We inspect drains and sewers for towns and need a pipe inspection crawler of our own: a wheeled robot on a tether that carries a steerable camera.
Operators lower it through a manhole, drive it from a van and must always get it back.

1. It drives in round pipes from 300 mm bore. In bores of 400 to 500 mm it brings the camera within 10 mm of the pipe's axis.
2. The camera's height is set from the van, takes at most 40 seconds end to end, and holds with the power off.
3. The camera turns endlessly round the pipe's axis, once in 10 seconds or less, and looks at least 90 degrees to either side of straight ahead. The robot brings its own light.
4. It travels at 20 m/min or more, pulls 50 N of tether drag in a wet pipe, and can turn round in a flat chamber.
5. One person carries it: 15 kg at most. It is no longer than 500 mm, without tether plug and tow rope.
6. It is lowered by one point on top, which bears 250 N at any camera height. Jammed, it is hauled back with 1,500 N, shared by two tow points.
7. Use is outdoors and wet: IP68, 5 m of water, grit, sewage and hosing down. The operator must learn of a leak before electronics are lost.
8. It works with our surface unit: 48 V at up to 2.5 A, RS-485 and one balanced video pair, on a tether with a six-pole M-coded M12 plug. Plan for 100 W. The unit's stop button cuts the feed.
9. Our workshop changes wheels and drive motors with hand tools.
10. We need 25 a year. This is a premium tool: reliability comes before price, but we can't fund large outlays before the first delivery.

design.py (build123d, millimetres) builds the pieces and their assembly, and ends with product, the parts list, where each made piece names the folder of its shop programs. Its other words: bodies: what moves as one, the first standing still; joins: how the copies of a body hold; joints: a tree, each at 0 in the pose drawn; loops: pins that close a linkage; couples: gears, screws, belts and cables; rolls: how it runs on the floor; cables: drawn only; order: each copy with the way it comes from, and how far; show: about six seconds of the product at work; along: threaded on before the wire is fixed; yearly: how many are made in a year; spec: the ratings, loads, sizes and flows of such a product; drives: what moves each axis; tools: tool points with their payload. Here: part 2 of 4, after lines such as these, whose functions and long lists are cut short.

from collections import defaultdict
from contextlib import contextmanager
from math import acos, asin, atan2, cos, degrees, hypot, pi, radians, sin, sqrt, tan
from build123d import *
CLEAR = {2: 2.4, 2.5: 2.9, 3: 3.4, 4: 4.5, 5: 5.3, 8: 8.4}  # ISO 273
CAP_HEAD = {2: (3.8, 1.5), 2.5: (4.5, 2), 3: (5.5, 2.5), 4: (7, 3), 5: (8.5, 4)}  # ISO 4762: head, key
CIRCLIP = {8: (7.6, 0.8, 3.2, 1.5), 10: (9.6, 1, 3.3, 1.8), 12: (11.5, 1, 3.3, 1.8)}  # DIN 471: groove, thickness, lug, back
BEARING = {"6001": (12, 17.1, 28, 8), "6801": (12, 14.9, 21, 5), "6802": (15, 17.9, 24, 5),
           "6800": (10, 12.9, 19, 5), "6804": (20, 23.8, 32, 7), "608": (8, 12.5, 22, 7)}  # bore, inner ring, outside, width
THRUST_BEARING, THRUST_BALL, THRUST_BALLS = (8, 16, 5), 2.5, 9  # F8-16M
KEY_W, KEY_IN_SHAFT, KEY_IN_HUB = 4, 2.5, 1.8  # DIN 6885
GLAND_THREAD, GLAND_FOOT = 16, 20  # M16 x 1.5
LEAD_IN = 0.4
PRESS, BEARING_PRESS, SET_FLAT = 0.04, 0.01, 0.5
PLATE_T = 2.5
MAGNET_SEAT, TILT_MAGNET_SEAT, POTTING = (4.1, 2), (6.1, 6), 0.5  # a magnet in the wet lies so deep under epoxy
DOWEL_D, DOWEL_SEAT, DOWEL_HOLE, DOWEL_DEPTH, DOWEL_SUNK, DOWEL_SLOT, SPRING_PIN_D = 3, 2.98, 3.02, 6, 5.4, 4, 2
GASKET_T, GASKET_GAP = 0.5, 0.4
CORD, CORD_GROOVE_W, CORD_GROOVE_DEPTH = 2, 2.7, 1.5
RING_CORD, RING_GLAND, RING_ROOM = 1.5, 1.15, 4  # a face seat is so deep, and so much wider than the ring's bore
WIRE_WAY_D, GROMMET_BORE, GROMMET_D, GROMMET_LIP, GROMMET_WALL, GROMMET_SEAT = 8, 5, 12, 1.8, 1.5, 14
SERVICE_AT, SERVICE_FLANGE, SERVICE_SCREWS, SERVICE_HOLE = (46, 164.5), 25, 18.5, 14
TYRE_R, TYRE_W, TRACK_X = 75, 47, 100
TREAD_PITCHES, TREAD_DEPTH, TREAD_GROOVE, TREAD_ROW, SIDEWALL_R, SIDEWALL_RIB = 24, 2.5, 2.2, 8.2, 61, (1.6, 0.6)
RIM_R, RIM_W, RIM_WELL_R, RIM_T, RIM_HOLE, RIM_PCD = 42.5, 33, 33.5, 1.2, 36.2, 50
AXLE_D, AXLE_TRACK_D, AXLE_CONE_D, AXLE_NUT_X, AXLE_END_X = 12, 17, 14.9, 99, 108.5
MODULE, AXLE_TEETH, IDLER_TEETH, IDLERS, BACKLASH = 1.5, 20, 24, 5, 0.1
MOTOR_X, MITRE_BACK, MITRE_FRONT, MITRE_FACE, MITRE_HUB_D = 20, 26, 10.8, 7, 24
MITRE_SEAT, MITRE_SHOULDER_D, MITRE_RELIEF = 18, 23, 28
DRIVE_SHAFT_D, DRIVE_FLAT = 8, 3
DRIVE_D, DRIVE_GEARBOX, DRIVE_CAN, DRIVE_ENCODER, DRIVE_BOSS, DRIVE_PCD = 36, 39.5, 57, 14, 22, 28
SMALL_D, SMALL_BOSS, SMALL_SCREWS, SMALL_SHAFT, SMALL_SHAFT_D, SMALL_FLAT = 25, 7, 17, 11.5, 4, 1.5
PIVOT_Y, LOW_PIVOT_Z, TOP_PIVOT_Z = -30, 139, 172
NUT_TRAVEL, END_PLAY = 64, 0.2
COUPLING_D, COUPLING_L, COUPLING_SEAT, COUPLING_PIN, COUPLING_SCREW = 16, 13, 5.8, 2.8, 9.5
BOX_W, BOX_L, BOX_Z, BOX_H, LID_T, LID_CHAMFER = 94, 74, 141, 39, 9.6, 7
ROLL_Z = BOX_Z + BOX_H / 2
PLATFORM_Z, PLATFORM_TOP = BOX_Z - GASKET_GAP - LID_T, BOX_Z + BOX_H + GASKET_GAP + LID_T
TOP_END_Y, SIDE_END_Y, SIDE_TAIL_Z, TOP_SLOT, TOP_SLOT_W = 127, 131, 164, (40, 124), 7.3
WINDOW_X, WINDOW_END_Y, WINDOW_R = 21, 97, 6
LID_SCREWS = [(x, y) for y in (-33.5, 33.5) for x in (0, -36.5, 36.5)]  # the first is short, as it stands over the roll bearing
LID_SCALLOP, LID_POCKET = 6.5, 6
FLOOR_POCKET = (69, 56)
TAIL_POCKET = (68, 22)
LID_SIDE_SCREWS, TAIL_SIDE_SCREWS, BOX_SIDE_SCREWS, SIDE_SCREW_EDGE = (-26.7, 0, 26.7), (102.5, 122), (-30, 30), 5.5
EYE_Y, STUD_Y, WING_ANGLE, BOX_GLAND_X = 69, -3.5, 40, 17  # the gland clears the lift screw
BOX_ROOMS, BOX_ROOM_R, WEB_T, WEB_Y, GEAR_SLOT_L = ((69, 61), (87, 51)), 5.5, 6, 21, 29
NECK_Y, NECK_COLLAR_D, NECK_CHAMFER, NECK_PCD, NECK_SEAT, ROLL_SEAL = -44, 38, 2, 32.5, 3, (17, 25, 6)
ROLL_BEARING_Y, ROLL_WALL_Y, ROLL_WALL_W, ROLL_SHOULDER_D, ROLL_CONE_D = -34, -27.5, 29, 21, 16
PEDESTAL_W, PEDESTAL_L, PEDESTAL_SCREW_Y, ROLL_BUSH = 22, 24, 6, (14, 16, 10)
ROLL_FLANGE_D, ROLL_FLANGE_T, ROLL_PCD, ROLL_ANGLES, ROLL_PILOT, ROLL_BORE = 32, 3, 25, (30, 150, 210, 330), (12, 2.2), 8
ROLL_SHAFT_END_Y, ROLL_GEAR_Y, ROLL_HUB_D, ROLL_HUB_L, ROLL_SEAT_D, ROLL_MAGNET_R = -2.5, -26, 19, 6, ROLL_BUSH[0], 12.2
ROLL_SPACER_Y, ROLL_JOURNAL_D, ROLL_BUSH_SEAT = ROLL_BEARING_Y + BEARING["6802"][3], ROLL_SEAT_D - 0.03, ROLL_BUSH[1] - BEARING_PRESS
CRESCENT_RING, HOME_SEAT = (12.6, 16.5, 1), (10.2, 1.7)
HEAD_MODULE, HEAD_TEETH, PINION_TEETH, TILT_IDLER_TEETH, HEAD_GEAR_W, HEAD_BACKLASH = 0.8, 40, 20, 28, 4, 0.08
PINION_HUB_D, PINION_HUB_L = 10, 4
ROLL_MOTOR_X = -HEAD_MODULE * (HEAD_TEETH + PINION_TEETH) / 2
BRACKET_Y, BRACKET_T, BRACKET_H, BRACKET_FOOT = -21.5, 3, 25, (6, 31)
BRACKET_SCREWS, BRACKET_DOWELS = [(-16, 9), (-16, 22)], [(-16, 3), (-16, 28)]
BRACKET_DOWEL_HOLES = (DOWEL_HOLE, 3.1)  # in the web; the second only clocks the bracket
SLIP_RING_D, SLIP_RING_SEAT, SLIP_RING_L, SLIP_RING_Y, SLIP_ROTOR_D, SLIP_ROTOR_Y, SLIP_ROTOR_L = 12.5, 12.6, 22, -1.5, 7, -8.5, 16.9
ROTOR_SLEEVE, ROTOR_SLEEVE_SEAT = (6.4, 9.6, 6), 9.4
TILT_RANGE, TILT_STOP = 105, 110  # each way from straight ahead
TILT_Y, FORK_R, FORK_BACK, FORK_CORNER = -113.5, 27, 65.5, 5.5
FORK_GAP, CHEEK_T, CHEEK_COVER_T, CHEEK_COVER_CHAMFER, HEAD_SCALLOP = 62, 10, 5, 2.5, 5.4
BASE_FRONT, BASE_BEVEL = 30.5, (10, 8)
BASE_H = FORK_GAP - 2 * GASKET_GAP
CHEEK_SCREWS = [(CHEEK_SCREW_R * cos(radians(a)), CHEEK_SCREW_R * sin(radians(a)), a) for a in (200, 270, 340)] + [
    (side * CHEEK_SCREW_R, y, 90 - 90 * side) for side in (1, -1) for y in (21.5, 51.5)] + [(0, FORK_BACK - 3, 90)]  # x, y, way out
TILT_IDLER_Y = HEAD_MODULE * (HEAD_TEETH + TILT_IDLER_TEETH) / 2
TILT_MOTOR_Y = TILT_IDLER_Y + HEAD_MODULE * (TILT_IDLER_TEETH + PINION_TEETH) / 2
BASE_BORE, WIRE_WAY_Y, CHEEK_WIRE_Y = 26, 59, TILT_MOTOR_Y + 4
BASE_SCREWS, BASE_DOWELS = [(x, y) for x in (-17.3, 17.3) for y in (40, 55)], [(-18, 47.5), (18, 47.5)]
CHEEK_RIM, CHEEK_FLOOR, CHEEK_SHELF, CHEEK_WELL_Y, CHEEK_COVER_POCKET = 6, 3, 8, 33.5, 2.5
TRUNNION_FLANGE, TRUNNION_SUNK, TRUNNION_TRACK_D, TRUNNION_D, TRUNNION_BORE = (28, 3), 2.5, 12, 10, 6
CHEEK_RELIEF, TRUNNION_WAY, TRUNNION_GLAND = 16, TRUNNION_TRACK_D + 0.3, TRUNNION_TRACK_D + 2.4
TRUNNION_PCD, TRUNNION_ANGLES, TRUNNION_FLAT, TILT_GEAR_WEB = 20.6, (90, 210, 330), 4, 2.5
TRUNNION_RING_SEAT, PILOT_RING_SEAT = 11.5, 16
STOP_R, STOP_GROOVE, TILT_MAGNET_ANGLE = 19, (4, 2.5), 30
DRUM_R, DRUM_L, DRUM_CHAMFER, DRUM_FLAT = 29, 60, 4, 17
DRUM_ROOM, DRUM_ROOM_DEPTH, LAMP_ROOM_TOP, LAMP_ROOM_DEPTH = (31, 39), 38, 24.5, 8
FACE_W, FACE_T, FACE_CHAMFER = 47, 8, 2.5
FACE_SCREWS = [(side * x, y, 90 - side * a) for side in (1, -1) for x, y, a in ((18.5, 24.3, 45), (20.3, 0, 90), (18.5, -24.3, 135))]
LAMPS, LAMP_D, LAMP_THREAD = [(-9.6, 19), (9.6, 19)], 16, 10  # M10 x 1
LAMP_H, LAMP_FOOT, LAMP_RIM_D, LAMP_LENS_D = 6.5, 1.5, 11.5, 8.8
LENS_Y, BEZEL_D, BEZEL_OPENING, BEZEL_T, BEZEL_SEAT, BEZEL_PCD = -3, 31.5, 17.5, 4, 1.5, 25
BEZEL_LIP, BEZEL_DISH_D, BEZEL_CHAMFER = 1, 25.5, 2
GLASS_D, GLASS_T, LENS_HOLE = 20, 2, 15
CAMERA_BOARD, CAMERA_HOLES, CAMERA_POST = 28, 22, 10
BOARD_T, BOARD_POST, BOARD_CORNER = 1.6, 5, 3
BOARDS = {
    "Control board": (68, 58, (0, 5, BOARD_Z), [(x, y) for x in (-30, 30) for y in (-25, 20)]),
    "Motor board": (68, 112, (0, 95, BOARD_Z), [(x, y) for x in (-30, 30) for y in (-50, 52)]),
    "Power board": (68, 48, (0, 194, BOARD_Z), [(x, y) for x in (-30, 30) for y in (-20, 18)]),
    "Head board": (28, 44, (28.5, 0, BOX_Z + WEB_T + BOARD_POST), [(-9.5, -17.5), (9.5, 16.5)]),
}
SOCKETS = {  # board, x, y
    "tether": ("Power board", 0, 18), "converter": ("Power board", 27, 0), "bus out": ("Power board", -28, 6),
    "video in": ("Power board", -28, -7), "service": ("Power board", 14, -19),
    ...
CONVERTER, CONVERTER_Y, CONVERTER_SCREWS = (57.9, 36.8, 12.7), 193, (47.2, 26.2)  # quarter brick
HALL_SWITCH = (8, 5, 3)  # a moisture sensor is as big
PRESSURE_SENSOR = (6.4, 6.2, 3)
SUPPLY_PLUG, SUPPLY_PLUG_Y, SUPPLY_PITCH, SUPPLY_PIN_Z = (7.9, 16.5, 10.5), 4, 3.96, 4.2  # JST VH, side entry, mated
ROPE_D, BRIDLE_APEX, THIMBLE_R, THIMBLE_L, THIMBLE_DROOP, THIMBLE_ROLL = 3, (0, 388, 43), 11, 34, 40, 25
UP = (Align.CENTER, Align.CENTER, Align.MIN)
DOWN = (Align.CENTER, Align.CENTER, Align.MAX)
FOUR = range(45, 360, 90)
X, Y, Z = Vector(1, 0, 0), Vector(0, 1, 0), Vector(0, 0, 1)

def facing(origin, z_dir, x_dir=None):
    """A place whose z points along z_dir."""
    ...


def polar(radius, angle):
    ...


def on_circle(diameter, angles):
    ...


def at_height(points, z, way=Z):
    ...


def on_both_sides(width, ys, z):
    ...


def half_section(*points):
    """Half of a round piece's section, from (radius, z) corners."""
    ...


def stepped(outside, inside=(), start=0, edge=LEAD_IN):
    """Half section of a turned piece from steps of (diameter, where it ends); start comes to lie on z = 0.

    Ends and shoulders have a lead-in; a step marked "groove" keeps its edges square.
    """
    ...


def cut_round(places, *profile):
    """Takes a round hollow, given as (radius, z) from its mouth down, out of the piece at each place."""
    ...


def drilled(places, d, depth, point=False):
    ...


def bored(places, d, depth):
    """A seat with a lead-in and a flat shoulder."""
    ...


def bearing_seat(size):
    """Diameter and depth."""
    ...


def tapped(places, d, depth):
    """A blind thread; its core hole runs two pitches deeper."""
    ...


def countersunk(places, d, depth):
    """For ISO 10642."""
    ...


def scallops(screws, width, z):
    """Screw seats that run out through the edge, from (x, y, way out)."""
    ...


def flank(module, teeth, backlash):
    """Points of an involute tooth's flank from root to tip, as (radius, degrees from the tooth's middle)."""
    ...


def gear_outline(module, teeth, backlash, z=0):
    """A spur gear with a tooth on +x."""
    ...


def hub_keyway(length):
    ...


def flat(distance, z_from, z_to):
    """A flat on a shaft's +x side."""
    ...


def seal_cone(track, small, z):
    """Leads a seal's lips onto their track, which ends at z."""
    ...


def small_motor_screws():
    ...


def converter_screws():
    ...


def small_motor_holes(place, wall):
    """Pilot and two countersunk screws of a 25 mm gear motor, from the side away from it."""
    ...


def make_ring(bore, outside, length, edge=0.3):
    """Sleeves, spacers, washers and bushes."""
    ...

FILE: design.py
# ---- Platform and roll drive ----
def box_room(z=0):
    """The front wall is thicker in the middle, where it holds the bearing."""
    (width, length), wings = BOX_ROOMS
    with BuildSketch(Plane.XY.offset(z)) as room:
        RectangleRounded(*wings, BOX_ROOM_R)
        with Locations((0, ROLL_WALL_Y)):
            RectangleRounded(width, length / 2 - ROLL_WALL_Y, BOX_ROOM_R, align=(Align.CENTER, Align.MIN))
        with GridLocations((width + ROLL_WALL_W) / 2, 0, 2, 1):
            RectangleRounded((width - ROLL_WALL_W) / 2, length, BOX_ROOM_R)
    return room.sketch


def neck_screws():
    return on_circle(NECK_PCD, FOUR)


def make_roll_box():
    """The roll shaft runs in the front wall and in a pedestal 24 behind it; both, and the slip ring's seat, are bored in line."""
    axis, (room_w, room_l) = BOX_H / 2, BOX_ROOMS[0]
    front = lambda y: [facing((0, y, axis), -Y)]
    with BuildPart() as box:
        Box(BOX_W, BOX_L, BOX_H, align=UP)
        extrude(box_room(WEB_T), amount=BOX_H, mode=Mode.SUBTRACT)
        Box(PEDESTAL_W, PEDESTAL_L, axis + PEDESTAL_W / 2, align=UP)
        with BuildSketch():  # the gear and the wires are reached from below
            with Locations((0, (ROLL_WALL_Y - WEB_Y) / 2)):
                SlotOverall(GEAR_SLOT_L, -WEB_Y - ROLL_WALL_Y)
            with Locations((0, (room_l / 2 + WEB_Y) / 2)):
                SlotOverall(room_w - 2 * BOX_ROOM_R, room_l / 2 - WEB_Y)
        extrude(amount=WEB_T, mode=Mode.SUBTRACT)
        drilled([Pos(0, -WEB_Y, WEB_T)], *HOME_SEAT)
        drilled(front(-BOX_L / 2), BEARING["6802"][2] + RING_ROOM, RING_GLAND)
        bored(front(RING_GLAND - BOX_L / 2), bearing_seat("6802")[0], ROLL_SPACER_Y + BOX_L / 2 - RING_GLAND)
        drilled(front(ROLL_SPACER_Y), ROLL_SHOULDER_D, ROLL_WALL_Y - ROLL_SPACER_Y)
        bored(front(-PEDESTAL_L / 2), ROLL_BUSH_SEAT, ROLL_BUSH[2])
        drilled(front(-PEDESTAL_L / 2), SLIP_RING_SEAT, PEDESTAL_L)
        drilled([Pos(0, PEDESTAL_SCREW_Y, axis + PEDESTAL_W / 2)], 3, PEDESTAL_W / 2)
        tapped([front(-BOX_L / 2)[0] * Pos(p) for p in neck_screws()], 2.5, 5.7)
        drilled([facing((BOX_GLAND_X, BOX_L / 2, axis), Y)], GLAND_THREAD, (BOX_L - room_l) / 2)
        for z, way in ((BOX_H, Z), (0, -Z)):
            tapped(at_height(LID_SCREWS[:1], z, way), 2.5, 3.7)
            tapped(at_height(LID_SCREWS[1:], z, way), 2.5, 5.7)
        tapped(on_both_sides(BOX_W, BOX_SIDE_SCREWS, axis), 4, 8.6)
        tapped(on_both_sides(BOX_W, [PIVOT_Y], TOP_PIVOT_Z - BOX_Z), 5, 8.4)
        _, _, board, posts = BOARDS["Head board"]
        under_bracket = lambda points: at_height([(x + ROLL_MOTOR_X, y + BRACKET_Y) for x, y in points], WEB_T)
        drilled(under_bracket(BRACKET_SCREWS) + at_height([(x + board[0], y) for x, y in posts], WEB_T), 3, WEB_T)
        for dowel, d in zip(BRACKET_DOWELS, BRACKET_DOWEL_HOLES):
            drilled(under_bracket([dowel]), d, WEB_T)
    return box.part


def make_box_gasket():
    with BuildPart() as gasket:
        with BuildSketch():
            Rectangle(BOX_W, BOX_L)
            add(box_room(), mode=Mode.SUBTRACT)
            with Locations(*LID_SCREWS):
                Circle(CLEAR[2.5] / 2, mode=Mode.SUBTRACT)
        extrude(amount=GASKET_T)
    return gasket.part


def lid_pocket():
    """Two hollows, with a rib between them for the stud"""
    with BuildSketch() as pocket:
        with GridLocations(BOX_ROOMS[0][0] / 2 + 5, 0, 2, 1):
            RectangleRounded(BOX_ROOMS[0][0] / 2 - 5, BOX_ROOMS[0][1] - 5, BOX_ROOM_R)
    return pocket.sketch


def make_box_floor():
    """Its sealing face lies on z = 0."""
    seat = LID_T - LID_CHAMFER
    with BuildPart() as floor:
        Box(BOX_W, BOX_L, LID_T, align=UP)
        chamfer(floor.edges().filter_by(Axis.X).group_by(Axis.Z)[-1], LID_CHAMFER)
        extrude(scallops([(x, y, 90 if y > 0 else 270) for x, y in LID_SCREWS], LID_SCALLOP, seat), amount=LID_T, mode=Mode.SUBTRACT)
        with BuildSketch():
            RectangleRounded(*FLOOR_POCKET, BOX_ROOM_R)
        extrude(amount=LID_POCKET, mode=Mode.SUBTRACT)
        drilled(at_height(LID_SCREWS, seat), CLEAR[2.5], seat)
        tapped(on_both_sides(BOX_W, LID_SIDE_SCREWS[::2], LID_T - SIDE_SCREW_EDGE), 4, 8.6)
    return floor.part


def make_platform_top():
    """Lid of the roll box and the platform's top in one."""
    seat = LID_T - LID_CHAMFER
    with BuildPart() as top:
        with BuildSketch():
            with Locations((0, -BOX_L / 2)):
                Rectangle(BOX_W, TOP_END_Y + BOX_L / 2, align=(Align.CENTER, Align.MIN))
            with Locations(*[(side * BOX_W / 2, (BOX_L / 2 + WINDOW_END_Y) / 2) for side in (1, -1)]):
                RectangleRounded(BOX_W - 2 * WINDOW_X, WINDOW_END_Y - BOX_L / 2, WINDOW_R, mode=Mode.SUBTRACT)
        extrude(amount=LID_T)
        chamfer(top.edges().group_by(Axis.Z)[-1].sort_by(Axis.Y)[0], LID_CHAMFER)
        open_seats = [(x, y, 90 if y > 0 else 270) for x, y in LID_SCREWS if x or y < 0]
        extrude(scallops(open_seats, LID_SCALLOP, seat), amount=LID_T, mode=Mode.SUBTRACT)
        drilled(at_height([p for p in LID_SCREWS if not p[0] and p[1] > 0], LID_T), LID_SCALLOP, LID_CHAMFER)
        extrude(lid_pocket(), amount=LID_POCKET, mode=Mode.SUBTRACT)
        drilled(at_height(LID_SCREWS, seat), CLEAR[2.5], seat)
        with BuildSketch():
            with Locations((0, (WINDOW_END_Y + TOP_END_Y) / 2)):
                RectangleRounded(*TAIL_POCKET, BOX_ROOM_R)
        extrude(amount=LID_POCKET, mode=Mode.SUBTRACT)
        drilled([Pos(0, EYE_Y, LID_T)], 8, LID_T)
        tapped([Pos(0, STUD_Y, LID_T)], 4, 6)
        tapped(on_both_sides(BOX_W, LID_SIDE_SCREWS + TAIL_SIDE_SCREWS, LID_T - SIDE_SCREW_EDGE), 4, 8.6)
    return top.part


def platform_side_screws():
    return ([(y, PLATFORM_TOP - SIDE_SCREW_EDGE) for y in LID_SIDE_SCREWS + TAIL_SIDE_SCREWS] + [(y, ROLL_Z) for y in BOX_SIDE_SCREWS]
            + [(y, PLATFORM_Z + SIDE_SCREW_EDGE) for y in LID_SIDE_SCREWS[::2]])


def make_platform_side():
    """x runs aft, y up from the roll axis."""
    end, c, top, tail = BOX_L / 2, LID_CHAMFER, PLATFORM_TOP - ROLL_Z, SIDE_TAIL_Z - ROLL_Z
    with BuildPart() as side:
        with BuildSketch() as outline:
            Polygon((c - end, -top), (end - c, -top), (end, c - top), (end, tail), (SIDE_END_Y, tail), (SIDE_END_Y, top),
                    (c - end, top), (-end, top - c), (-end, c - top), align=None)
            fillet([v for v in outline.vertices() if v.X >= end and v.Y > 0], 5)
            with Locations((sum(TOP_SLOT) / 2, TOP_PIVOT_Z - ROLL_Z)):
                SlotOverall(TOP_SLOT[1] - TOP_SLOT[0], TOP_SLOT_W, mode=Mode.SUBTRACT)
            with Locations(*[(y, z - ROLL_Z) for y, z in platform_side_screws()]):
                Circle(CLEAR[4] / 2, mode=Mode.SUBTRACT)
            with Locations((PIVOT_Y, TOP_PIVOT_Z - ROLL_Z)):
                Circle(CLEAR[5] / 2, mode=Mode.SUBTRACT)
        extrude(amount=PLATE_T)
    return side.part


def make_roll_neck():
    """Screwed to the box, it carries the seal; its pilot keeps the bearing in. z runs aft."""
    rim, screw_seat = NECK_COLLAR_D / 2, -BOX_L / 2 - NECK_SEAT - NECK_Y
    with BuildPart() as neck:
        revolve(stepped([(NECK_COLLAR_D, -BOX_L / 2), (bearing_seat("6802")[0] - 0.03, ROLL_BEARING_Y - 0.05)],
                        [(ROLL_SEAL[1], NECK_Y + ROLL_SEAL[2]), (ROLL_SHOULDER_D, ROLL_BEARING_Y - 0.05)], NECK_Y, 0.3), Axis.Z)
        revolve(half_section((rim - NECK_CHAMFER, 0), (rim + 1, 0), (rim + 1, NECK_CHAMFER + 1)), Axis.Z, mode=Mode.SUBTRACT)
        seats = [(x, y, degrees(atan2(y, x))) for x, y in neck_screws()]
        extrude(scallops(seats, HEAD_SCALLOP, 0), amount=screw_seat, mode=Mode.SUBTRACT)
        drilled(at_height(neck_screws(), screw_seat, -Z), CLEAR[2.5], NECK_SEAT)
    return neck.part


def make_roll_shaft(to_grind=0):
    """z runs aft from the pilot that sits in the fork."""
    back, journal = TILT_Y + FORK_BACK, ROLL_JOURNAL_D + to_grind
    start, hub = back - ROLL_PILOT[1], ROLL_GEAR_Y + HEAD_GEAR_W
    with BuildPart() as shaft:
        revolve(stepped([(ROLL_PILOT[0] - 0.03, back), (ROLL_FLANGE_D, back + ROLL_FLANGE_T), (ROLL_SEAL[0] + to_grind, ROLL_BEARING_Y),
                         (BEARING["6802"][0] + to_grind, ROLL_SPACER_Y - END_PLAY), (journal, hub + ROLL_HUB_L + 0.05),
                         (CRESCENT_RING[0], hub + ROLL_HUB_L + 1.15, "groove"), (journal, ROLL_SHAFT_END_Y)],
                        [(ROLL_BORE, SLIP_ROTOR_Y), (ROTOR_SLEEVE_SEAT, ROLL_SHAFT_END_Y)], start), Axis.Z)
        seal_cone(ROLL_SEAL[0], ROLL_CONE_D, ROLL_BEARING_Y - start)
        flat(ROLL_SEAT_D / 2 - SET_FLAT, hub + 0.5 - start, hub + ROLL_HUB_L - 0.5 - start)
        countersunk(at_height(on_circle(ROLL_PCD, [a + 90 for a in ROLL_ANGLES]), ROLL_PILOT[1] + ROLL_FLANGE_T), 2.5, ROLL_FLANGE_T)
    return shaft.part


def make_roll_spacer():
    """Between the bearing's inner ring and the gear; until the shaft comes, its rim lies in the wall's bore."""
    length = ROLL_GEAR_Y - ROLL_SPACER_Y
    with BuildPart() as spacer:
        revolve(stepped([(BEARING["6802"][1] - 0.3, 0.6), (ROLL_SHOULDER_D - 0.6, length)], [(ROLL_SEAT_D + 0.1, length)], edge=0.2), Axis.Z)
    return spacer.part


def make_roll_gear():
    """Its teeth begin on z = 0."""
    length = HEAD_GEAR_W + ROLL_HUB_L
    with BuildPart() as gear:
        extrude(gear_outline(HEAD_MODULE, HEAD_TEETH, HEAD_BACKLASH), amount=HEAD_GEAR_W, dir=Z)
        Cylinder(ROLL_HUB_D / 2, length, align=UP)
        bored([facing((0, 0, 0), -Z)], ROLL_SEAT_D, length)
        drilled([facing((ROLL_HUB_D / 2, 0, HEAD_GEAR_W + ROLL_HUB_L / 2), X)], 3, ROLL_HUB_D / 2)
        drilled([Pos(-ROLL_MAGNET_R, 0, HEAD_GEAR_W)], *MAGNET_SEAT)
    return gear.part


def flatted_bore(d, to_flat):
    with BuildSketch() as bore:
        Circle(d / 2 + 0.02)
        with Locations((to_flat + 0.02, 0)):
            Rectangle(d, d, align=(Align.MIN, Align.CENTER), mode=Mode.SUBTRACT)
    return bore.sketch


def make_pinion():
    """For roll and tilt."""
    with BuildPart() as pinion:
        extrude(gear_outline(HEAD_MODULE, PINION_TEETH, HEAD_BACKLASH), amount=HEAD_GEAR_W, dir=Z)
        Cylinder(PINION_HUB_D / 2, HEAD_GEAR_W + PINION_HUB_L, align=UP)
        extrude(flatted_bore(SMALL_SHAFT_D, SMALL_FLAT), amount=HEAD_GEAR_W + PINION_HUB_L, mode=Mode.SUBTRACT)
    return pinion.part


def make_roll_bracket():
    """Stands on the web, where two dowels set the gears' mesh; the origin lies under the motor's axis, in the front face."""
    half, (foot_w, foot_l) = SMALL_D / 2 + 0.5, BRACKET_FOOT
    with BuildPart() as bracket:
        with BuildSketch():
            Polygon((half, 0), (half, BRACKET_T), (-half, BRACKET_T), (-half, foot_l), (-half - foot_w, foot_l), (-half - foot_w, 0), align=None)
        extrude(amount=BRACKET_H)
        small_motor_holes(facing((0, 0, ROLL_Z - BOX_Z - WEB_T), -Y), BRACKET_T)
        drilled(at_height(BRACKET_SCREWS, BRACKET_H), CLEAR[3], BRACKET_H)
        drilled(at_height(BRACKET_DOWELS, 0, -Z), DOWEL_SEAT, DOWEL_DEPTH, point=True)
    return bracket.part


# ---- Head; the origin of each fork piece lies on the tilt axis ----
def cheek_outline(inset=0, z=0):
    with BuildSketch(Plane.XY.offset(z)) as outline:
        Rectangle(2 * (FORK_R - inset), FORK_BACK - inset, align=(Align.CENTER, Align.MIN))
        corners = outline.vertices().group_by(Axis.Y)[-1]
        fillet(corners, 3.5) if inset else chamfer(corners, FORK_CORNER)
        Circle(FORK_R - inset)
    return outline.sketch


def base_outline():
    across, along = BASE_BEVEL
    half = [(FORK_R - across, BASE_FRONT), (FORK_R, BASE_FRONT + along), (FORK_R, FORK_BACK - FORK_CORNER), (FORK_R - FORK_CORNER, FORK_BACK)]
    with BuildSketch() as outline:
        Polygon(*half, *[(-x, y) for x, y in half[::-1]], align=None)
        with Locations((0, TILT_MOTOR_Y)):
            Circle(BASE_BORE / 2, mode=Mode.SUBTRACT)
    return outline.sketch


def make_fork_base():
    with BuildPart() as base:
        extrude(base_outline(), amount=BASE_H / 2, both=True)
        drilled([facing((0, WIRE_WAY_Y, -BASE_H / 2), -Z)], WIRE_WAY_D, BASE_H / 2 + 3, point=True)
        for way in (1, -1):
            tapped(at_height(BASE_SCREWS, way * BASE_H / 2, Z * way), 3, 7.5)
            drilled(at_height(BASE_DOWELS, way * BASE_H / 2, Z * way), DOWEL_SEAT, DOWEL_DEPTH, point=True)
        back = facing((0, FORK_BACK, 0), Y)
        drilled([back], ROLL_PILOT[0], FORK_BACK - TILT_MOTOR_Y)
        drilled([back], PILOT_RING_SEAT, RING_GLAND)
        tapped([back * Pos(p) for p in on_circle(ROLL_PCD, ROLL_ANGLES)], 2.5, 6.2)
    return base.part


def make_base_gasket():
    with BuildPart() as gasket:
        with BuildSketch():
            add(base_outline())
            with Locations(*BASE_SCREWS, *BASE_DOWELS):
                Circle(CLEAR[3] / 2, mode=Mode.SUBTRACT)
        extrude(amount=GASKET_T)
    return gasket.part


def cheek():
    """What both cheeks have in common; the face toward the drum lies on z = 0."""
    with BuildPart() as body:
        extrude(cheek_outline(), amount=CHEEK_T)
        extrude(cheek_outline(CHEEK_RIM, CHEEK_SHELF), amount=CHEEK_T, mode=Mode.SUBTRACT)
        with BuildSketch(Plane.XY.offset(CHEEK_FLOOR)):
            with Locations((0, CHEEK_WELL_Y)):
                RectangleRounded(2 * (FORK_R - CHEEK_RIM), FORK_BACK - CHEEK_RIM - CHEEK_WELL_Y, 3.5, align=(Align.CENTER, Align.MIN))
        extrude(amount=CHEEK_T, mode=Mode.SUBTRACT)
        bored([Pos(0, 0, CHEEK_SHELF)], *bearing_seat("6800"))
        drilled([Pos(0, 0, CHEEK_FLOOR)], CHEEK_RELIEF, 0.2)  # clears the inner ring
        drilled([Pos(0, 0, CHEEK_FLOOR)], TRUNNION_WAY, CHEEK_FLOOR)
        drilled([facing((0, 0, 0), -Z)], TRUNNION_GLAND, 1.9)  # gland of the trunnion's ring
        drilled(at_height([p for p in CHEEK_SCREWS if p[1] < BASE_FRONT], CHEEK_T), 2.5, CHEEK_T)
        tapped(at_height([p for p in CHEEK_SCREWS if p[1] > BASE_FRONT], CHEEK_T), 2.5, 6)  # blind over the base's dry room
        drilled(at_height(BASE_SCREWS, CHEEK_FLOOR), CLEAR[3], CHEEK_FLOOR)
        drilled(at_height(BASE_DOWELS[:1], CHEEK_FLOOR), DOWEL_D, CHEEK_FLOOR)
        with BuildSketch():  # the second dowel only clocks the cheek
            with Locations(BASE_DOWELS[1]):
                SlotOverall(DOWEL_SLOT, DOWEL_HOLE)
        extrude(amount=CHEEK_FLOOR, mode=Mode.SUBTRACT)
    return body.part


def make_drive_cheek():
    with BuildPart() as drive:
        add(cheek())
        small_motor_holes(Pos(0, TILT_MOTOR_Y, CHEEK_FLOOR), CHEEK_FLOOR)
        drilled([Pos(0, TILT_IDLER_Y, CHEEK_SHELF)], DOWEL_SEAT, 5, point=True)
    return drive.part


def make_wire_cheek():
    with BuildPart() as wire:
        add(cheek())
        drilled([Pos(0, CHEEK_WIRE_Y, CHEEK_FLOOR)], WIRE_WAY_D, CHEEK_FLOOR)
        drilled([Pos(0, CHEEK_WIRE_Y, CHEEK_FLOOR)], GROMMET_SEAT, CHEEK_FLOOR - GROMMET_WALL)
        with BuildSketch():  # the drum's stop pin runs here
            with BuildLine(mode=Mode.PRIVATE) as arc:
                CenterArc((0, 0), STOP_R, 90 - TILT_STOP, 2 * TILT_STOP)
            SlotArc(arc.wire(), STOP_GROOVE[0])
        extrude(amount=STOP_GROOVE[1], dir=Z, mode=Mode.SUBTRACT)
    return wire.part


def make_cheek_cover():
    seat = CHEEK_COVER_T - CHEEK_COVER_CHAMFER
    with BuildPart() as cover:
        extrude(cheek_outline(), amount=CHEEK_COVER_T)
        chamfer(cover.edges().group_by(Axis.Z)[-1], CHEEK_COVER_CHAMFER)
        extrude(cheek_outline(CHEEK_RIM + 1), amount=CHEEK_COVER_POCKET, mode=Mode.SUBTRACT)
        extrude(scallops(CHEEK_SCREWS, HEAD_SCALLOP, seat), amount=CHEEK_COVER_T, mode=Mode.SUBTRACT)
        drilled(at_height(CHEEK_SCREWS, seat), CLEAR[2.5], seat)
    return cover.part


def make_cover_gasket():
    with BuildPart() as gasket:
        with BuildSketch():
            add(cheek_outline())
            add(cheek_outline(CHEEK_RIM), mode=Mode.SUBTRACT)
            with Locations(*[p[:2] for p in CHEEK_SCREWS]):
                Circle(CLEAR[2.5] / 2, mode=Mode.SUBTRACT)
        extrude(amount=GASKET_T)
    return gasket.part


def drum_blank():
    with BuildPart() as blank:
        Cylinder(DRUM_R, DRUM_L)
        chamfer(blank.edges().filter_by(GeomType.CIRCLE), DRUM_CHAMFER)
    return blank.part


def make_camera_drum():
    """The camera looks toward -y."""
    end, floor = DRUM_L / 2, DRUM_L / 2 - TRUNNION_SUNK
    face = Plane.XZ.offset(DRUM_FLAT)
    with BuildPart() as drum:
        add(drum_blank())
        split(bisect_by=face, keep=Keep.BOTTOM)
        with BuildSketch(face):
            RectangleRounded(*DRUM_ROOM, BOX_ROOM_R)
        extrude(amount=-DRUM_ROOM_DEPTH, mode=Mode.SUBTRACT)
        with BuildSketch(face):
            RectangleRounded(DRUM_ROOM[0], LAMP_ROOM_TOP, BOX_ROOM_R, align=(Align.CENTER, Align.MIN))
        extrude(amount=-LAMP_ROOM_DEPTH, mode=Mode.SUBTRACT)
        tapped([face.location * Pos(x, y) for x, y, _ in FACE_SCREWS], 2.5, 5)
        for way in (1, -1):
            bored([facing((0, 0, way * end), Z * way)], TRUNNION_FLANGE[0], TRUNNION_SUNK)
            tapped(at_height(on_circle(TRUNNION_PCD, TRUNNION_ANGLES), way * floor, Z * way), 2.5, 5.7)
        drilled([facing((0, 0, -floor), -Z)], TRUNNION_BORE, floor)
        drilled([facing((0, 0, -floor), -Z)], TRUNNION_RING_SEAT, RING_GLAND)
        drilled([facing((0, STOP_R, -end), -Z)], DOWEL_SEAT, DOWEL_DEPTH, point=True)
        drilled([facing((*polar(STOP_R, TILT_MAGNET_ANGLE), -end), -Z)], TILT_MAGNET_SEAT[0], TILT_MAGNET_SEAT[1] + POTTING)
    return drum.part


def face_outline():
    with BuildSketch() as outline:
        Rectangle(FACE_W, DRUM_L)
        chamfer(outline.vertices(), DRUM_CHAMFER + 0.5)
    return outline.sketch


def bezel_screws():
    return on_circle(BEZEL_PCD, FOUR)


def camera_posts():
    return on_circle(CAMERA_HOLES * sqrt(2), FOUR)


def make_faceplate():
    seat, lens = FACE_T - FACE_CHAMFER, Pos(0, LENS_Y, FACE_T)
    with BuildPart() as plate:
        extrude(face_outline(), amount=FACE_T)
        chamfer(plate.edges().group_by(Axis.Z)[-1], FACE_CHAMFER)
        extrude(scallops(FACE_SCREWS, HEAD_SCALLOP, seat), amount=FACE_T, mode=Mode.SUBTRACT)
        drilled(at_height(FACE_SCREWS, seat), CLEAR[2.5], seat)
        drilled(at_height(LAMPS, FACE_T), LAMP_THREAD, FACE_T)
        drilled(at_height(LAMPS, FACE_T), LAMP_THREAD + RING_ROOM, RING_GLAND)
        drilled([lens], LENS_HOLE, FACE_T)
        drilled([lens], GLASS_D + 0.3, GLASS_T + RING_GLAND)
        tapped([lens * Pos(p) for p in bezel_screws()], 2, 5.2)
        tapped([Pos(0, LENS_Y) * p for p in at_height(camera_posts(), 0, -Z)], 2, 3.7)
    return plate.part


def make_face_gasket():
    with BuildPart() as gasket:
        with BuildSketch():
            add(face_outline())
            with Locations((0, LAMP_ROOM_TOP)):
                RectangleRounded(DRUM_ROOM[0], LAMP_ROOM_TOP + DRUM_ROOM[1] / 2, BOX_ROOM_R, align=(Align.CENTER, Align.MAX), mode=Mode.SUBTRACT)
            with Locations(*[p[:2] for p in FACE_SCREWS]):
                Circle(CLEAR[2.5] / 2, mode=Mode.SUBTRACT)
        extrude(amount=GASKET_T)
    return gasket.part


def make_bezel():
    inner, outer = BEZEL_OPENING / 2, BEZEL_D / 2
    with BuildPart() as bezel:
        revolve(half_section((inner, 0), (outer, 0), (outer, BEZEL_T - BEZEL_CHAMFER), (outer - BEZEL_CHAMFER, BEZEL_T),
                             (BEZEL_DISH_D / 2, BEZEL_T), (inner, BEZEL_LIP)), Axis.Z)
        extrude(scallops([(x, y, degrees(atan2(y, x))) for x, y in bezel_screws()], 4.6, BEZEL_SEAT), amount=BEZEL_T, mode=Mode.SUBTRACT)
        drilled(at_height(bezel_screws(), BEZEL_SEAT), CLEAR[2], BEZEL_SEAT)
    return bezel.part


def trunnion(clip, bore=()):
    """clip: how far the circlip lies from the drum's middle."""
    start, (flange, thick) = DRUM_L / 2 - TRUNNION_SUNK, TRUNNION_FLANGE
    with BuildPart() as pin:
        revolve(stepped([(flange - 0.04, start + thick), (TRUNNION_TRACK_D, FORK_GAP / 2 + CHEEK_FLOOR - 0.1), (TRUNNION_D, clip),
                         (CIRCLIP[TRUNNION_D][0], clip + 1.1, "groove"), (TRUNNION_D, clip + 1.9)],
                        [(d, clip + 1.9) for d in bore], start, 0.3), Axis.Z)
        countersunk(at_height(on_circle(TRUNNION_PCD, TRUNNION_ANGLES), thick), 2.5, thick)
    return pin.part


def make_drive_trunnion():
    gear = FORK_GAP / 2 + CHEEK_SHELF
    with BuildPart() as drive:
        add(trunnion(gear + TILT_GEAR_WEB + 0.05))
        flat(TRUNNION_FLAT, gear - 0.1 - DRUM_L / 2 + TRUNNION_SUNK, DRUM_L)
    return drive.part


def make_wire_trunnion():
    return trunnion(FORK_GAP / 2 + CHEEK_SHELF + 0.05, [TRUNNION_BORE])


def make_tilt_gear():
    """Its boss stands on the bearing's inner ring; the circlip lies in its recess."""
    boss = 0.3
    with BuildPart() as gear:
        extrude(gear_outline(HEAD_MODULE, HEAD_TEETH, HEAD_BACKLASH, boss), amount=HEAD_GEAR_W, dir=Z)
        Cylinder(6.4, boss, align=UP)
        drilled([Pos(0, 0, boss + HEAD_GEAR_W)], 19, boss + HEAD_GEAR_W - TILT_GEAR_WEB)
        extrude(flatted_bore(TRUNNION_D, TRUNNION_FLAT), amount=HEAD_GEAR_W, mode=Mode.SUBTRACT)
    return gear.part


def make_tilt_idler():
    with BuildPart() as gear:
        extrude(gear_outline(HEAD_MODULE, TILT_IDLER_TEETH, HEAD_BACKLASH), amount=HEAD_GEAR_W + 0.6, dir=Z)
        bored([Pos(0, 0, HEAD_GEAR_W + 0.6)], 3.03, HEAD_GEAR_W + 0.6)
    return gear.part


def make_board(name):
    width, length, _, screws = BOARDS[name]
    with BuildPart() as board:
        with BuildSketch():
            RectangleRounded(width, length, BOARD_CORNER)
            with Locations(*screws):
                Circle(1.6, mode=Mode.SUBTRACT)
        extrude(amount=BOARD_T)
    return board.part


def make_control_board():
    return make_board("Control board")


def make_motor_board():
    _, x, y = SOCKETS["supply"]
    with BuildPart() as board:
        add(make_board("Motor board"))
        drilled(at_height([(x + side * SUPPLY_PITCH / 2, y) for side in (1, -1)], BOARD_T), 1.7, BOARD_T)
    return board.part


def make_power_board():
    return make_board("Power board")


def make_head_board():
    return make_board("Head board")


# ---- Bought parts ----
def shank(d, length):
    return [(0, -length), (0.38 * d, -length), (d / 2, 0.12 * d - length)]

def hexagon(across_flats, z, height, mode=Mode.ADD):
    with BuildSketch(Plane.XY.offset(z)) as outline:
        RegularPolygon(across_flats / 2, 6, major_radius=False)
    extrude(outline.sketch, amount=height, mode=mode)


def make_cap_screw(d, length):
    head, key = CAP_HEAD[d]
    with BuildPart() as screw:
        revolve(half_section(*shank(d, length), (d / 2, 0), (head / 2, 0), (head / 2, 0.9 * d), (0.45 * head, d), (0, d)), Axis.Z)
        hexagon(key, d, -0.55 * d, Mode.SUBTRACT)
    return screw.part


def make_button_screw(d, length):
    with BuildPart() as screw:
        with BuildSketch(Plane.XZ):
            with BuildLine():
                Polyline((0.4 * d, 0.55 * d), (0, 0.55 * d), *shank(d, length), (d / 2, 0), (0.95 * d, 0), (0.95 * d, 0.08 * d))
                RadiusArc((0.95 * d, 0.08 * d), (0.4 * d, 0.55 * d), -d)
            make_face()
        revolve(axis=Axis.Z)
        hexagon(0.5 * d + 0.5, 0.55 * d, -0.35 * d, Mode.SUBTRACT)
    return screw.part


def make_countersunk_screw(d, length):
    with BuildPart() as screw:
        revolve(half_section(*shank(d, length), (d / 2, -0.62 * d), (1.12 * d, 0), (0, 0)), Axis.Z)
        hexagon(d - 1, 0, -0.44 * d, Mode.SUBTRACT)
    return screw.part


def make_set_screw(d, length):
    with BuildPart() as screw:
        revolve(half_section(*shank(d, length), (d / 2, 0), (0, 0)), Axis.Z)
        hexagon(d / 2, 0, -0.5 * d, Mode.SUBTRACT)
    return screw.part


def make_nut(d, across_flats, height):
    with BuildPart() as nut:
        r, corner = across_flats / 2, 0.6 * across_flats
        revolve(half_section((d / 2, 0), (r, 0), (corner, 0.1 * d), (corner, height - 0.1 * d), (r, height), (d / 2, height)), Axis.Z)
        hexagon(across_flats, 0, height, Mode.INTERSECT)
    return nut.part


def make_spring_pin():
    """As pressed into its hole; it runs down from z = 0."""
    r, wall, taper = SPRING_PIN_D / 2, 0.4, 0.45
    with BuildPart() as pin:
        revolve(half_section((r - wall, 0), (r - wall / 2, 0), (r, -taper), (r, taper - COUPLING_D),
                             (r - wall / 2, -COUPLING_D), (r - wall, -COUPLING_D)), Axis.Z)
        Box(0.24, r, COUPLING_D, align=(Align.CENTER, Align.MAX, Align.MAX), mode=Mode.SUBTRACT)
    return pin.part


def make_spring_washer(bore, outside, thickness):
    with BuildPart() as washer:
        add(make_ring(bore, outside, thickness, 0))
        Box(outside, 0.5, 3 * thickness, align=(Align.MIN, Align.CENTER, Align.CENTER), mode=Mode.SUBTRACT)
    return washer.part


def make_pin(d, length, edge=0.3):
    """Dowels, magnets and the window."""
    with BuildPart() as pin:
        revolve(stepped([(d, length)], edge=edge), Axis.Z)
    return pin.part


def make_key(length):
    with BuildPart() as key:
        with BuildSketch():
            SlotOverall(length, KEY_W)
        extrude(amount=KEY_W)
    return key.part


def make_circlip(d):
    groove, thickness, lug, back = CIRCLIP[d]
    r = groove / 2
    with BuildPart() as ring:
        with BuildSketch():
            with Locations((0, 0.2 * back)):
                Circle(r + 0.8 * back)
            Rectangle(0.84 * d, r + lug, align=(Align.CENTER, Align.MAX))
            Circle(r + lug, mode=Mode.INTERSECT)
            Circle(r, mode=Mode.SUBTRACT)
            Rectangle(d / 4, 2 * d, align=(Align.CENTER, Align.MAX), mode=Mode.SUBTRACT)
            with Locations(*on_circle(groove + lug, (246, 294))):
                Circle(0.07 * d, mode=Mode.SUBTRACT)
        extrude(amount=thickness)
    return ring.part


def make_e_clip():
    with BuildPart() as clip:
        add(make_ring(5, 11, 0.7, 0))
        Box(6, 4.1, 2, align=(Align.MIN, Align.CENTER, Align.CENTER), mode=Mode.SUBTRACT)
    return clip.part


def make_crescent_ring():
    groove, outside, thickness = CRESCENT_RING
    with BuildPart() as ring:
        add(make_ring(*CRESCENT_RING, 0))
        with Locations((0.2 * groove, 0)):
            Box(outside, outside, 3 * thickness, align=(Align.MIN, Align.CENTER, Align.CENTER), mode=Mode.SUBTRACT)
    return ring.part


def make_inner_ring(size):
    bore, ring, _, width = BEARING[size]
    return make_ring(bore, ring, width, 0)


def make_outer_ring(size):
    _, ring, outside, width = BEARING[size]
    return make_ring(ring + 0.1, outside, width, 0)


def thrust_washer_of(bore, outside):
    return make_ring(bore, outside, THRUST_BEARING[2] / 2 - 1, 0.2)


def make_housing_washer():
    """Of a thrust bearing, with the balls' groove."""
    bore, outside, height = THRUST_BEARING
    with BuildPart() as washer:
        add(thrust_washer_of(bore + 0.2, outside))
        with Locations((0, 0, height / 2)):
            Torus((bore + outside) / 4, THRUST_BALL / 2 + 0.01, mode=Mode.SUBTRACT)
    return washer.part


def make_shaft_washer():
    """Of a thrust bearing, in one with its caged balls"""
    bore, outside, height = THRUST_BEARING
    with BuildPart() as washer:
        with Locations(facing((0, 0, height), -Z)):
            add(thrust_washer_of(bore, outside - 0.2))
        with Locations((0, 0, height / 2 - 0.4)):
            add(make_ring(bore + 0.5, outside - 0.5, 0.8, 0))
        with Locations((0, 0, height / 2)):
            with PolarLocations((bore + outside) / 4, THRUST_BALLS):
                Sphere(THRUST_BALL / 2)
    return washer.part


def make_shaft_seal(d, outside, width):
    """Two sprung lips, back to back, with grease between them: one opens to the water, the other to the hull's gas."""
    r, rim, web = d / 2, outside / 2, width / 2 - 0.7
    half = [(r + 1.2, web), (r, width / 4), (r + 1, 0.4), (r + 2, 0.4), (r + 2, web), (rim - 1.2, web), (rim - 1.2, 0), (rim - 0.4, 0), (rim, 0.6)]
    with BuildPart() as seal:
        revolve(half_section(*half, *[(x, width - z) for x, z in half[::-1]]), Axis.Z)
    return seal.part


def make_o_ring(bore):
    with BuildPart() as ring:
        Torus((bore + RING_CORD) / 2, RING_CORD / 2)
    return ring.part


def make_grommet():
    """Its groove begins on z = 0."""
    bore, groove, lip, end = GROMMET_BORE / 2, WIRE_WAY_D / 2, GROMMET_D / 2, GROMMET_WALL + GROMMET_LIP
    with BuildPart() as grommet:
        revolve(half_section((bore, -GROMMET_LIP), (lip - 0.6, -GROMMET_LIP), (lip, 0), (groove, 0), (groove, GROMMET_WALL),
                             (lip, GROMMET_WALL), (lip - 0.6, end), (bore, end)), Axis.Z)
    return grommet.part


def make_cord_seal(loop):
    with BuildSketch() as line:
        RectangleRounded(*loop)
    with BuildPart() as cord:
        path = line.sketch.wire()
        with BuildSketch(Plane(path @ 0, z_dir=path % 0)):
            Circle(CORD / 2)
        sweep(path=path)
    return cord.part


def make_standoff(d, length, stud, across_flats, depth):
    with BuildPart() as post:
        hexagon(across_flats, 0, length)
        Cylinder(d / 2, stud, align=DOWN)
        drilled([Pos(0, 0, length)], d, depth)
    return post.part


def rim_line():
    """The rim half's face toward the tyre, as (radius, z)."""
    return [(RIM_WELL_R, 0), (RIM_WELL_R + 1.5, RIM_W / 2 - 3.5), (RIM_R - 2, RIM_W / 2 - 2.5), (RIM_R, RIM_W / 2 - 0.7)]


def make_rim_half(valve_gap):
    with BuildPart() as rim:
        with BuildSketch(Plane.XZ):
            with BuildLine():
                FilletPolyline((RIM_HOLE / 2, 0), *rim_line(), radius=3)
                offset(amount=RIM_T, side=Side.LEFT)
            make_face()
        revolve(axis=Axis.Z)
        drilled(at_height(on_circle(RIM_PCD, FOUR), RIM_T), CLEAR[4], RIM_T)
        with Locations((RIM_WELL_R - 2.5, 0, 0)):
            Box(10, 8, 2 * valve_gap, mode=Mode.SUBTRACT)
    return rim.part


def make_tyre():
    """Three rows of diamonds between two rows of shoulder blocks, with the mould's vent spews; one pitch, repeated."""
    half, crown, step = TYRE_W / 2, TYRE_R - TREAD_DEPTH, 360 / TREAD_PITCHES
    long = pi * crown / TREAD_PITCHES - TREAD_GROOVE / 2  # half a block's length
    rib_r, (rib_w, rib_h) = SIDEWALL_R - 0.5, SIDEWALL_RIB  # runs round the sidewall, just inside the shoulder blocks
    rib = [(rib_r - rib_w, half - rib_h), (rib_r - 0.75 * rib_w, half), (rib_r - 0.25 * rib_w, half), (rib_r, half - rib_h)]
    with BuildPart() as tread:
        with BuildSketch(Plane.XZ.rotated((0, 0, -2 * step))):
            with BuildLine():
                ThreePointArc((TYRE_R - 6.5, 2.5 - half), (TYRE_R, 0), (TYRE_R - 6.5, half - 2.5))
                Polyline((TYRE_R - 6.5, half - 2.5), (SIDEWALL_R, half), (SIDEWALL_R, -half), (TYRE_R - 6.5, 2.5 - half))
            make_face()
        revolve(axis=Axis.Z, revolution_arc=4 * step)
    diamond = lambda z, wide: [(-long, z - 0.7), (0, z - wide), (long, z - 0.7), (long, z + 0.7), (0, z + wide), (-long, z + 0.7)]
    shoulder = [(0, TREAD_ROW + 1.5), (long - 0.3, 2 * TREAD_ROW), (long - 1.2, half + 1), (1.2 - long, half + 1), (0.3 - long, 2 * TREAD_ROW)]
    rows = [(diamond(0, 6.2), 0), (shoulder, 0), ([(-y, -z) for y, z in shoulder], 0)]
    rows += [(diamond(z, 7), turn) for z in (TREAD_ROW, -TREAD_ROW) for turn in (step / 2, -step / 2)]
    with BuildPart() as wedge:
        with BuildSketch(Plane.XZ.rotated((0, 0, -step / 4))):
            with Locations((TYRE_R - half + 2, 0)):
                Rectangle(TYRE_W + 10, TYRE_W + 10)
                SlotOverall(TYRE_W - 10, 30, rotation=90, mode=Mode.SUBTRACT)  # the tube's room
                Rectangle(TYRE_W, 1, align=(Align.MAX, Align.CENTER), mode=Mode.SUBTRACT)
        revolve(axis=Axis.Z, revolution_arc=step)
    with BuildPart() as blocks:
        for corners, turn in rows + [(corners, step) for corners, _ in rows[:3]]:
            with BuildSketch(Plane.YZ.rotated((0, 0, turn)).offset(RIM_R + 15)):
                Polygon(*corners, align=None)
            extrude(amount=TYRE_R - RIM_R)
        add(tread.part, mode=Mode.INTERSECT)
    with BuildPart() as pitch:
        with BuildSketch(Plane.XZ.rotated((0, 0, -2 * step))):
            with BuildLine():
                Polyline(*rim_line())
                ThreePointArc(rim_line()[-1], (52, half - 1.2), rib[0])
                Polyline(*rib, (crown - 5, half - 3.5))
                mirror(about=Plane.XZ)
                ThreePointArc((crown - 5, half - 3.5), (crown, 0), (crown - 5, 3.5 - half))
            make_face()
        revolve(axis=Axis.Z, revolution_arc=4 * step)
        add(blocks.part)
        for side, length in ((-1, 11), (1, 5)):
            with Locations(Rot(0, 0, step / 2) * Plane((TYRE_R - 3.5, 0, side * 13), z_dir=(0.25, 0, side)).location):
                Cylinder(0.55, length, align=UP)
        add(wedge.part, mode=Mode.INTERSECT)
    skin = pitch.faces() - pitch.faces().filter_by(GeomType.PLANE).sort_by(SortBy.AREA)[-2:]
    return Part([Solid(Shell([face.rotate(Axis.Z, k * step) for k in range(TREAD_PITCHES) for face in skin]))])


VALVE_PATH = [(RIM_WELL_R + 0.6, 0, 2.5), (28.5, -2, 7), (27, -9, 13.5)]
VALVE_WAY = Vector(0, *polar(1, 150))
VALVE_TIP = VALVE_WAY * 6 + VALVE_PATH[-1]


def make_valve_stem():
    with BuildPart() as stem:
        with BuildLine():
            Spline(*VALVE_PATH, tangents=[(-1, 0, 0.2), VALVE_WAY])
            Line(VALVE_PATH[-1], VALVE_TIP)
        with BuildSketch(Plane(VALVE_PATH[0], z_dir=(-1, 0, 0.2))):
            Circle(2.5)
        sweep()
    return stem.part


def make_valve_cap():
    with BuildPart() as cap:
        revolve(stepped([(8.5, 11)], edge=0.8), Axis.Z)
        with PolarLocations(4.4, 14):
            Box(0.9, 0.7, 19, mode=Mode.SUBTRACT)
        drilled([facing((0, 0, 0), -Z)], 5, 6)
    return cap.part


def make_mitre_gear(bore):
    """The cones' apex is the origin and the hub lies toward +z; a tooth and the keyway or flat lie on +x."""
    cone, s = MODULE * AXLE_TEETH / sqrt(2), sqrt(0.5)
    toe = 1 - MITRE_FACE / cone
    heel = lambda height, k=1: (k * (cone + height) * s, k * (cone - height) * s)
    tip, root = MODULE, -1.25 * MODULE
    virtual = AXLE_TEETH * sqrt(2)  # teeth of the spur gear on the back cone
    side = [polar(r, 180 / virtual - a) for r, a in flank(MODULE, virtual, 1.5 * BACKLASH)]
    side.append((side[-1][0] + 0.6, side[-1][1] + 0.3))
    corners = [Vector(heel(u - cone)[0], v, heel(u - cone)[1]) for u, v in side + [(u, -v) for u, v in side[::-1]]]
    gap = Solid.make_loft([Wire.make_polygon([c * k for c in corners]) for k in (toe - 0.1, 1.1)], ruled=True)
    back, journal, hole = heel(root - 1)[1], BEARING["6804"][0] / 2 + BEARING_PRESS / 2, bore / 2 if bore == AXLE_D else DRIVE_FLAT - 1
    hub = [(MITRE_HUB_D / 2, back), (MITRE_HUB_D / 2, MITRE_BACK)] if bore == AXLE_D else [
        (MITRE_SHOULDER_D / 2, back), (MITRE_SHOULDER_D / 2, MITRE_SEAT), (journal, MITRE_SEAT),
        (journal, MITRE_BACK - LEAD_IN), (journal - LEAD_IN, MITRE_BACK)]
    with BuildPart() as gear:
        revolve(half_section((hole, MITRE_FRONT), (toe * cone / s - MITRE_FRONT, MITRE_FRONT), heel(tip, toe), heel(tip), heel(root - 1),
                             *hub, (hole, MITRE_BACK)), Axis.Z)
        with PolarLocations(0, AXLE_TEETH, 180 / AXLE_TEETH):
            add(gap, mode=Mode.SUBTRACT)
        if bore == AXLE_D:
            hub_keyway(MITRE_BACK)
        else:
            extrude(flatted_bore(bore, DRIVE_FLAT), amount=MITRE_BACK, mode=Mode.SUBTRACT)
    return gear.part


def make_drive_motor():
    """Planetary gearbox, can and encoder; the front face lies on z = 0."""
    can, end = -DRIVE_GEARBOX - DRIVE_CAN, -DRIVE_GEARBOX - DRIVE_CAN - DRIVE_ENCODER
    with BuildPart() as motor:
        with Locations((0, 0, end)):
            add(Solid.revolve(stepped([(32, can), (DRIVE_D - 0.2, -DRIVE_GEARBOX), (DRIVE_D, 0), (DRIVE_BOSS, 2.5)], start=end).face(), 360, Axis.Z))
            with Locations((0, 7, 0)):
                Box(15, 5, 4.5, align=DOWN)  # six-way plug
        drilled(at_height(on_circle(DRIVE_PCD, FOUR), 0), 3, 7)
        drilled([Pos(0, 0, 2.5)], 8.1, 9.5)
    return motor.part


def make_small_motor(gearbox, can):
    """25 mm spur gearbox, can, encoder board and magnet."""
    end = -gearbox - can - 6
    with BuildPart() as motor:
        with Locations((0, 0, end)):
            add(Solid.revolve(stepped([(13, end + 3.4), (22, end + 5), (10, end + 6), (SMALL_D - 0.6, -gearbox), (SMALL_D, 0), (SMALL_BOSS, 2.5)],
                                      start=end).face(), 360, Axis.Z))
        drilled(at_height(small_motor_screws(), 0), 3, 4)
        drilled([Pos(0, 0, 2.5)], 4.1, 8.5)
    return motor.part


def make_motor_shaft(d, length, inside, over_flat, flat_length):
    with BuildPart() as shaft:
        revolve(half_section((0, -inside), (d / 2, -inside), (d / 2, length - 0.3), (d / 2 - 0.3, length), (0, length)), Axis.Z)
        flat(over_flat - d / 2, length - flat_length, length)
    return shaft.part


def make_small_motor_shaft():
    return make_motor_shaft(SMALL_SHAFT_D, SMALL_SHAFT, 5.9, SMALL_SHAFT_D / 2 + SMALL_FLAT, 8)


def make_slip_ring_stator():
    with BuildPart() as stator:
        revolve(stepped([(SLIP_RING_D, SLIP_RING_L)]), Axis.Z)
        drilled([facing((0, 0, 0), -Z)], SLIP_ROTOR_D + 0.1, 10)
    return stator.part


def make_hall_switch():
    with BuildPart() as switch:
        Box(*HALL_SWITCH, align=UP)
    return switch.part


def make_moisture_sensor():
    with BuildPart() as sensor:
        add(make_hall_switch())
        drilled([Pos(0, 0, HALL_SWITCH[2])], 2, 1)  # lets the air in
    return sensor.part


def make_pressure_sensor():
    with BuildPart() as sensor:
        Box(*PRESSURE_SENSOR, align=UP)
        drilled([Pos(0, 0, PRESSURE_SENSOR[2])], 3, 1)
    return sensor.part


def make_supply_plug():
    """Header and plug as mated; the origin lies between the pins, on the board."""
    with BuildPart() as plug:
        with Locations((0, SUPPLY_PLUG_Y)):
            Box(*SUPPLY_PLUG, align=(Align.CENTER, Align.MIN, Align.MIN))
        with GridLocations(SUPPLY_PITCH, 0, 2, 1):
            with Locations((0, 0, SUPPLY_PIN_Z)):
                Box(1.1, 1.1, SUPPLY_PIN_Z + 2 * BOARD_T, align=DOWN)
            with Locations((0, SUPPLY_PLUG_Y / 2, SUPPLY_PIN_Z)):
                Box(1.1, SUPPLY_PLUG_Y + 1.1, 1.1)
    return plug.part


def make_converter():
    with BuildPart() as brick:
        Box(*CONVERTER, align=DOWN)
        fillet(brick.edges().filter_by(Axis.Z), 2)
        drilled(at_height(converter_screws(), 0), 3, 7)
    return brick.part


def make_gland():
    with BuildPart() as gland:
        revolve(half_section((0, -6), (GLAND_THREAD / 2, -6), (GLAND_THREAD / 2, 13), (6, 15.5), (0, 15.5)), Axis.Z)
        Cylinder(GLAND_FOOT / 2, 1, align=UP)
        hexagon(17, 0, 3.5)
        hexagon(17, 6, 6.5)
        drilled([Pos(0, 0, 15.5)], 8.1, 21.5)
    return gland.part


def make_tether_socket():
    with BuildPart() as socket:
        Cylinder(GLAND_THREAD / 2, 12, align=DOWN)
        hexagon(19, 0, 4)
        Cylinder(7.5, 12, align=UP)
        drilled([Pos(0, 0, 12)], 12, 9)
        with PolarLocations(2.75, 6):  # pins, so that the live tether ends in covered contacts
            Cylinder(0.5, 9, align=UP)
    return socket.part


def make_fill_valve():
    with BuildPart() as valve:
        Cylinder(4, 9, align=DOWN)
        hexagon(14, 0, 3)
        revolve(stepped([(7.7, 7), (9.5, 16)]), Axis.Z)
    return valve.part


def make_relief_valve():
    with BuildPart() as valve:
        Cylinder(4, 9, align=DOWN)
        hexagon(14, 0, 3)
        revolve(stepped([(10, 10)]), Axis.Z)
        drilled(on_both_sides(10, [0], 7), 2, 2)  # vents
    return valve.part


def socket_flange():
    with BuildSketch() as flange:
        RectangleRounded(SERVICE_FLANGE, SERVICE_FLANGE, 3)
        with GridLocations(SERVICE_SCREWS, SERVICE_SCREWS, 2, 2):
            Circle(CLEAR[3] / 2, mode=Mode.SUBTRACT)
    return flange.sketch


def make_socket_gasket():
    with BuildPart() as gasket:
        extrude(socket_flange(), amount=GASKET_T)
        drilled([Pos(0, 0, GASKET_T)], SERVICE_HOLE, GASKET_T)
    return gasket.part


def make_service_socket():
    """Square flange, screwed cap, and the cap's strap."""
    with BuildPart() as socket:
        extrude(socket_flange(), amount=3)
        Cylinder(SERVICE_HOLE / 2 - 0.2, 9, align=DOWN)
        revolve(stepped([(16, 5), (19, 13), (12, 15.5), (7, 17)]), Axis.Z)
        with Locations((0, 0, 9)):
            with PolarLocations(9.6, 24):
                Box(1, 1, 6, mode=Mode.SUBTRACT)
        with BuildSketch(Plane.YZ.rotated((0, 0, 20))):
            with BuildLine():
                FilletPolyline((4, 14.5), (22, 27), (20, 9), (11, 1.5), radius=4)
                offset(amount=1, side=Side.LEFT)
            make_face()
        extrude(amount=2, both=True)
    return socket.part


def make_eye_bolt():
    with BuildPart() as bolt:
        revolve(half_section(*shank(8, 13), (4, 0), (10, 0), (10, 3), (8.5, 6), (0, 6)), Axis.Z)
        with Locations(Location((0, 0, 18), (90, 0, 0))):
            Torus(14, 4)
    return bolt.part


def make_wing_nut():
    with BuildPart() as nut:
        Cone(4, 3.2, 5.2, align=UP)
        with BuildSketch(Plane.XZ) as wings:
            Polygon((3, 0.8), (6, 2), (10.8, 8.5), (7, 11), (3, 4.8), align=None)
            fillet(wings.vertices().sort_by(Axis.Y)[-2:], 1.8)
            mirror(about=Plane.YZ)
        extrude(amount=0.8, both=True)
        drilled([Pos(0, 0, 5.2)], 4, 5.2)
    return nut.part


def make_lamp():
    """A foot ring, a conical head, and a rim round the lens."""
    r, rim, lens = LAMP_D / 2, LAMP_RIM_D / 2, LAMP_LENS_D / 2
    with BuildPart() as lamp:
        revolve(half_section((0, -11), (LAMP_THREAD / 2, -11), (LAMP_THREAD / 2, 0), (r, 0), (r, LAMP_FOOT), (r - 0.4, LAMP_FOOT),
                             (r - 0.4, 2 * LAMP_FOOT), (rim, LAMP_H), (lens + 0.6, LAMP_H), (lens + 0.6, LAMP_H - 0.6),
                             (lens, LAMP_H - 0.6), (lens, LAMP_H - 2), (0, LAMP_H - 2)), Axis.Z)
    return lamp.part


def make_lamp_lens():
    r, crown = LAMP_LENS_D / 2, (0, LAMP_H + 0.4)
    with BuildPart() as lens:
        with BuildSketch(Plane.XZ):
            with BuildLine():
                Polyline(crown, (0, LAMP_H - 2), (r, LAMP_H - 2), (r, LAMP_H - 0.6))
                RadiusArc((r, LAMP_H - 0.6), crown, -10)
            make_face()
        revolve(axis=Axis.Z)
    return lens.part


def make_camera_module():
    """The board's front lies on z = 0."""
    with BuildPart() as camera:
        with BuildSketch():
            RectangleRounded(CAMERA_BOARD, CAMERA_BOARD, 3)
            with Locations(*camera_posts()):
                Circle(CLEAR[2] / 2, mode=Mode.SUBTRACT)
        extrude(amount=-BOARD_T)
        Box(15, 15, 4, align=UP)
        revolve(stepped([(14, 10), (12, 14), (14, 14.8)], edge=0.2), Axis.Z)
        cut_round([Pos(0, 0, 14.8)], (5.5, 0), (3, -1), (0, -0.6))
        Box(9, 4, BOARD_T + 3.5, align=DOWN)  # plug
    return camera.part


def make_rope_clip():
    """U-bolt, saddle and two nuts on two strands that run along x."""
    leg, r = 5, ROPE_D / 2 + 0.1
    with BuildPart() as clip:
        with BuildLine(Plane.YZ):
            Line((-leg, 12), (-leg, 0))
            ThreePointArc((-leg, 0), (0, -leg), (leg, 0))
            Line((leg, 0), (leg, 12))
        with BuildSketch(Plane.XY.offset(12)):
            with Locations((0, -leg)):
                Circle(1.7)
        sweep()
        with BuildSketch(Plane.XY.offset(r)):
            SlotOverall(19, 9, rotation=90)
        extrude(amount=5.5)
        with BuildSketch(Plane.XY.offset(r + 5.5)):
            with GridLocations(0, 2 * leg, 1, 2):
                RegularPolygon(3.5, 6)
        extrude(amount=3)
        with Locations((0, 0, r)):
            Cylinder(r, 10, rotation=(0, 90, 0), mode=Mode.SUBTRACT)
    return clip.part


def make_rope_sleeve():
    """Shrunk over the rope and its tail, which run along x."""
    with BuildPart() as sleeve:
        with BuildSketch(Plane.YZ):
            SlotOverall(2 * ROPE_D + 2, ROPE_D + 1.8, rotation=90)
            SlotOverall(2 * ROPE_D + 0.4, ROPE_D + 0.2, rotation=90, mode=Mode.SUBTRACT)
        extrude(amount=15, both=True)
    return sleeve.part
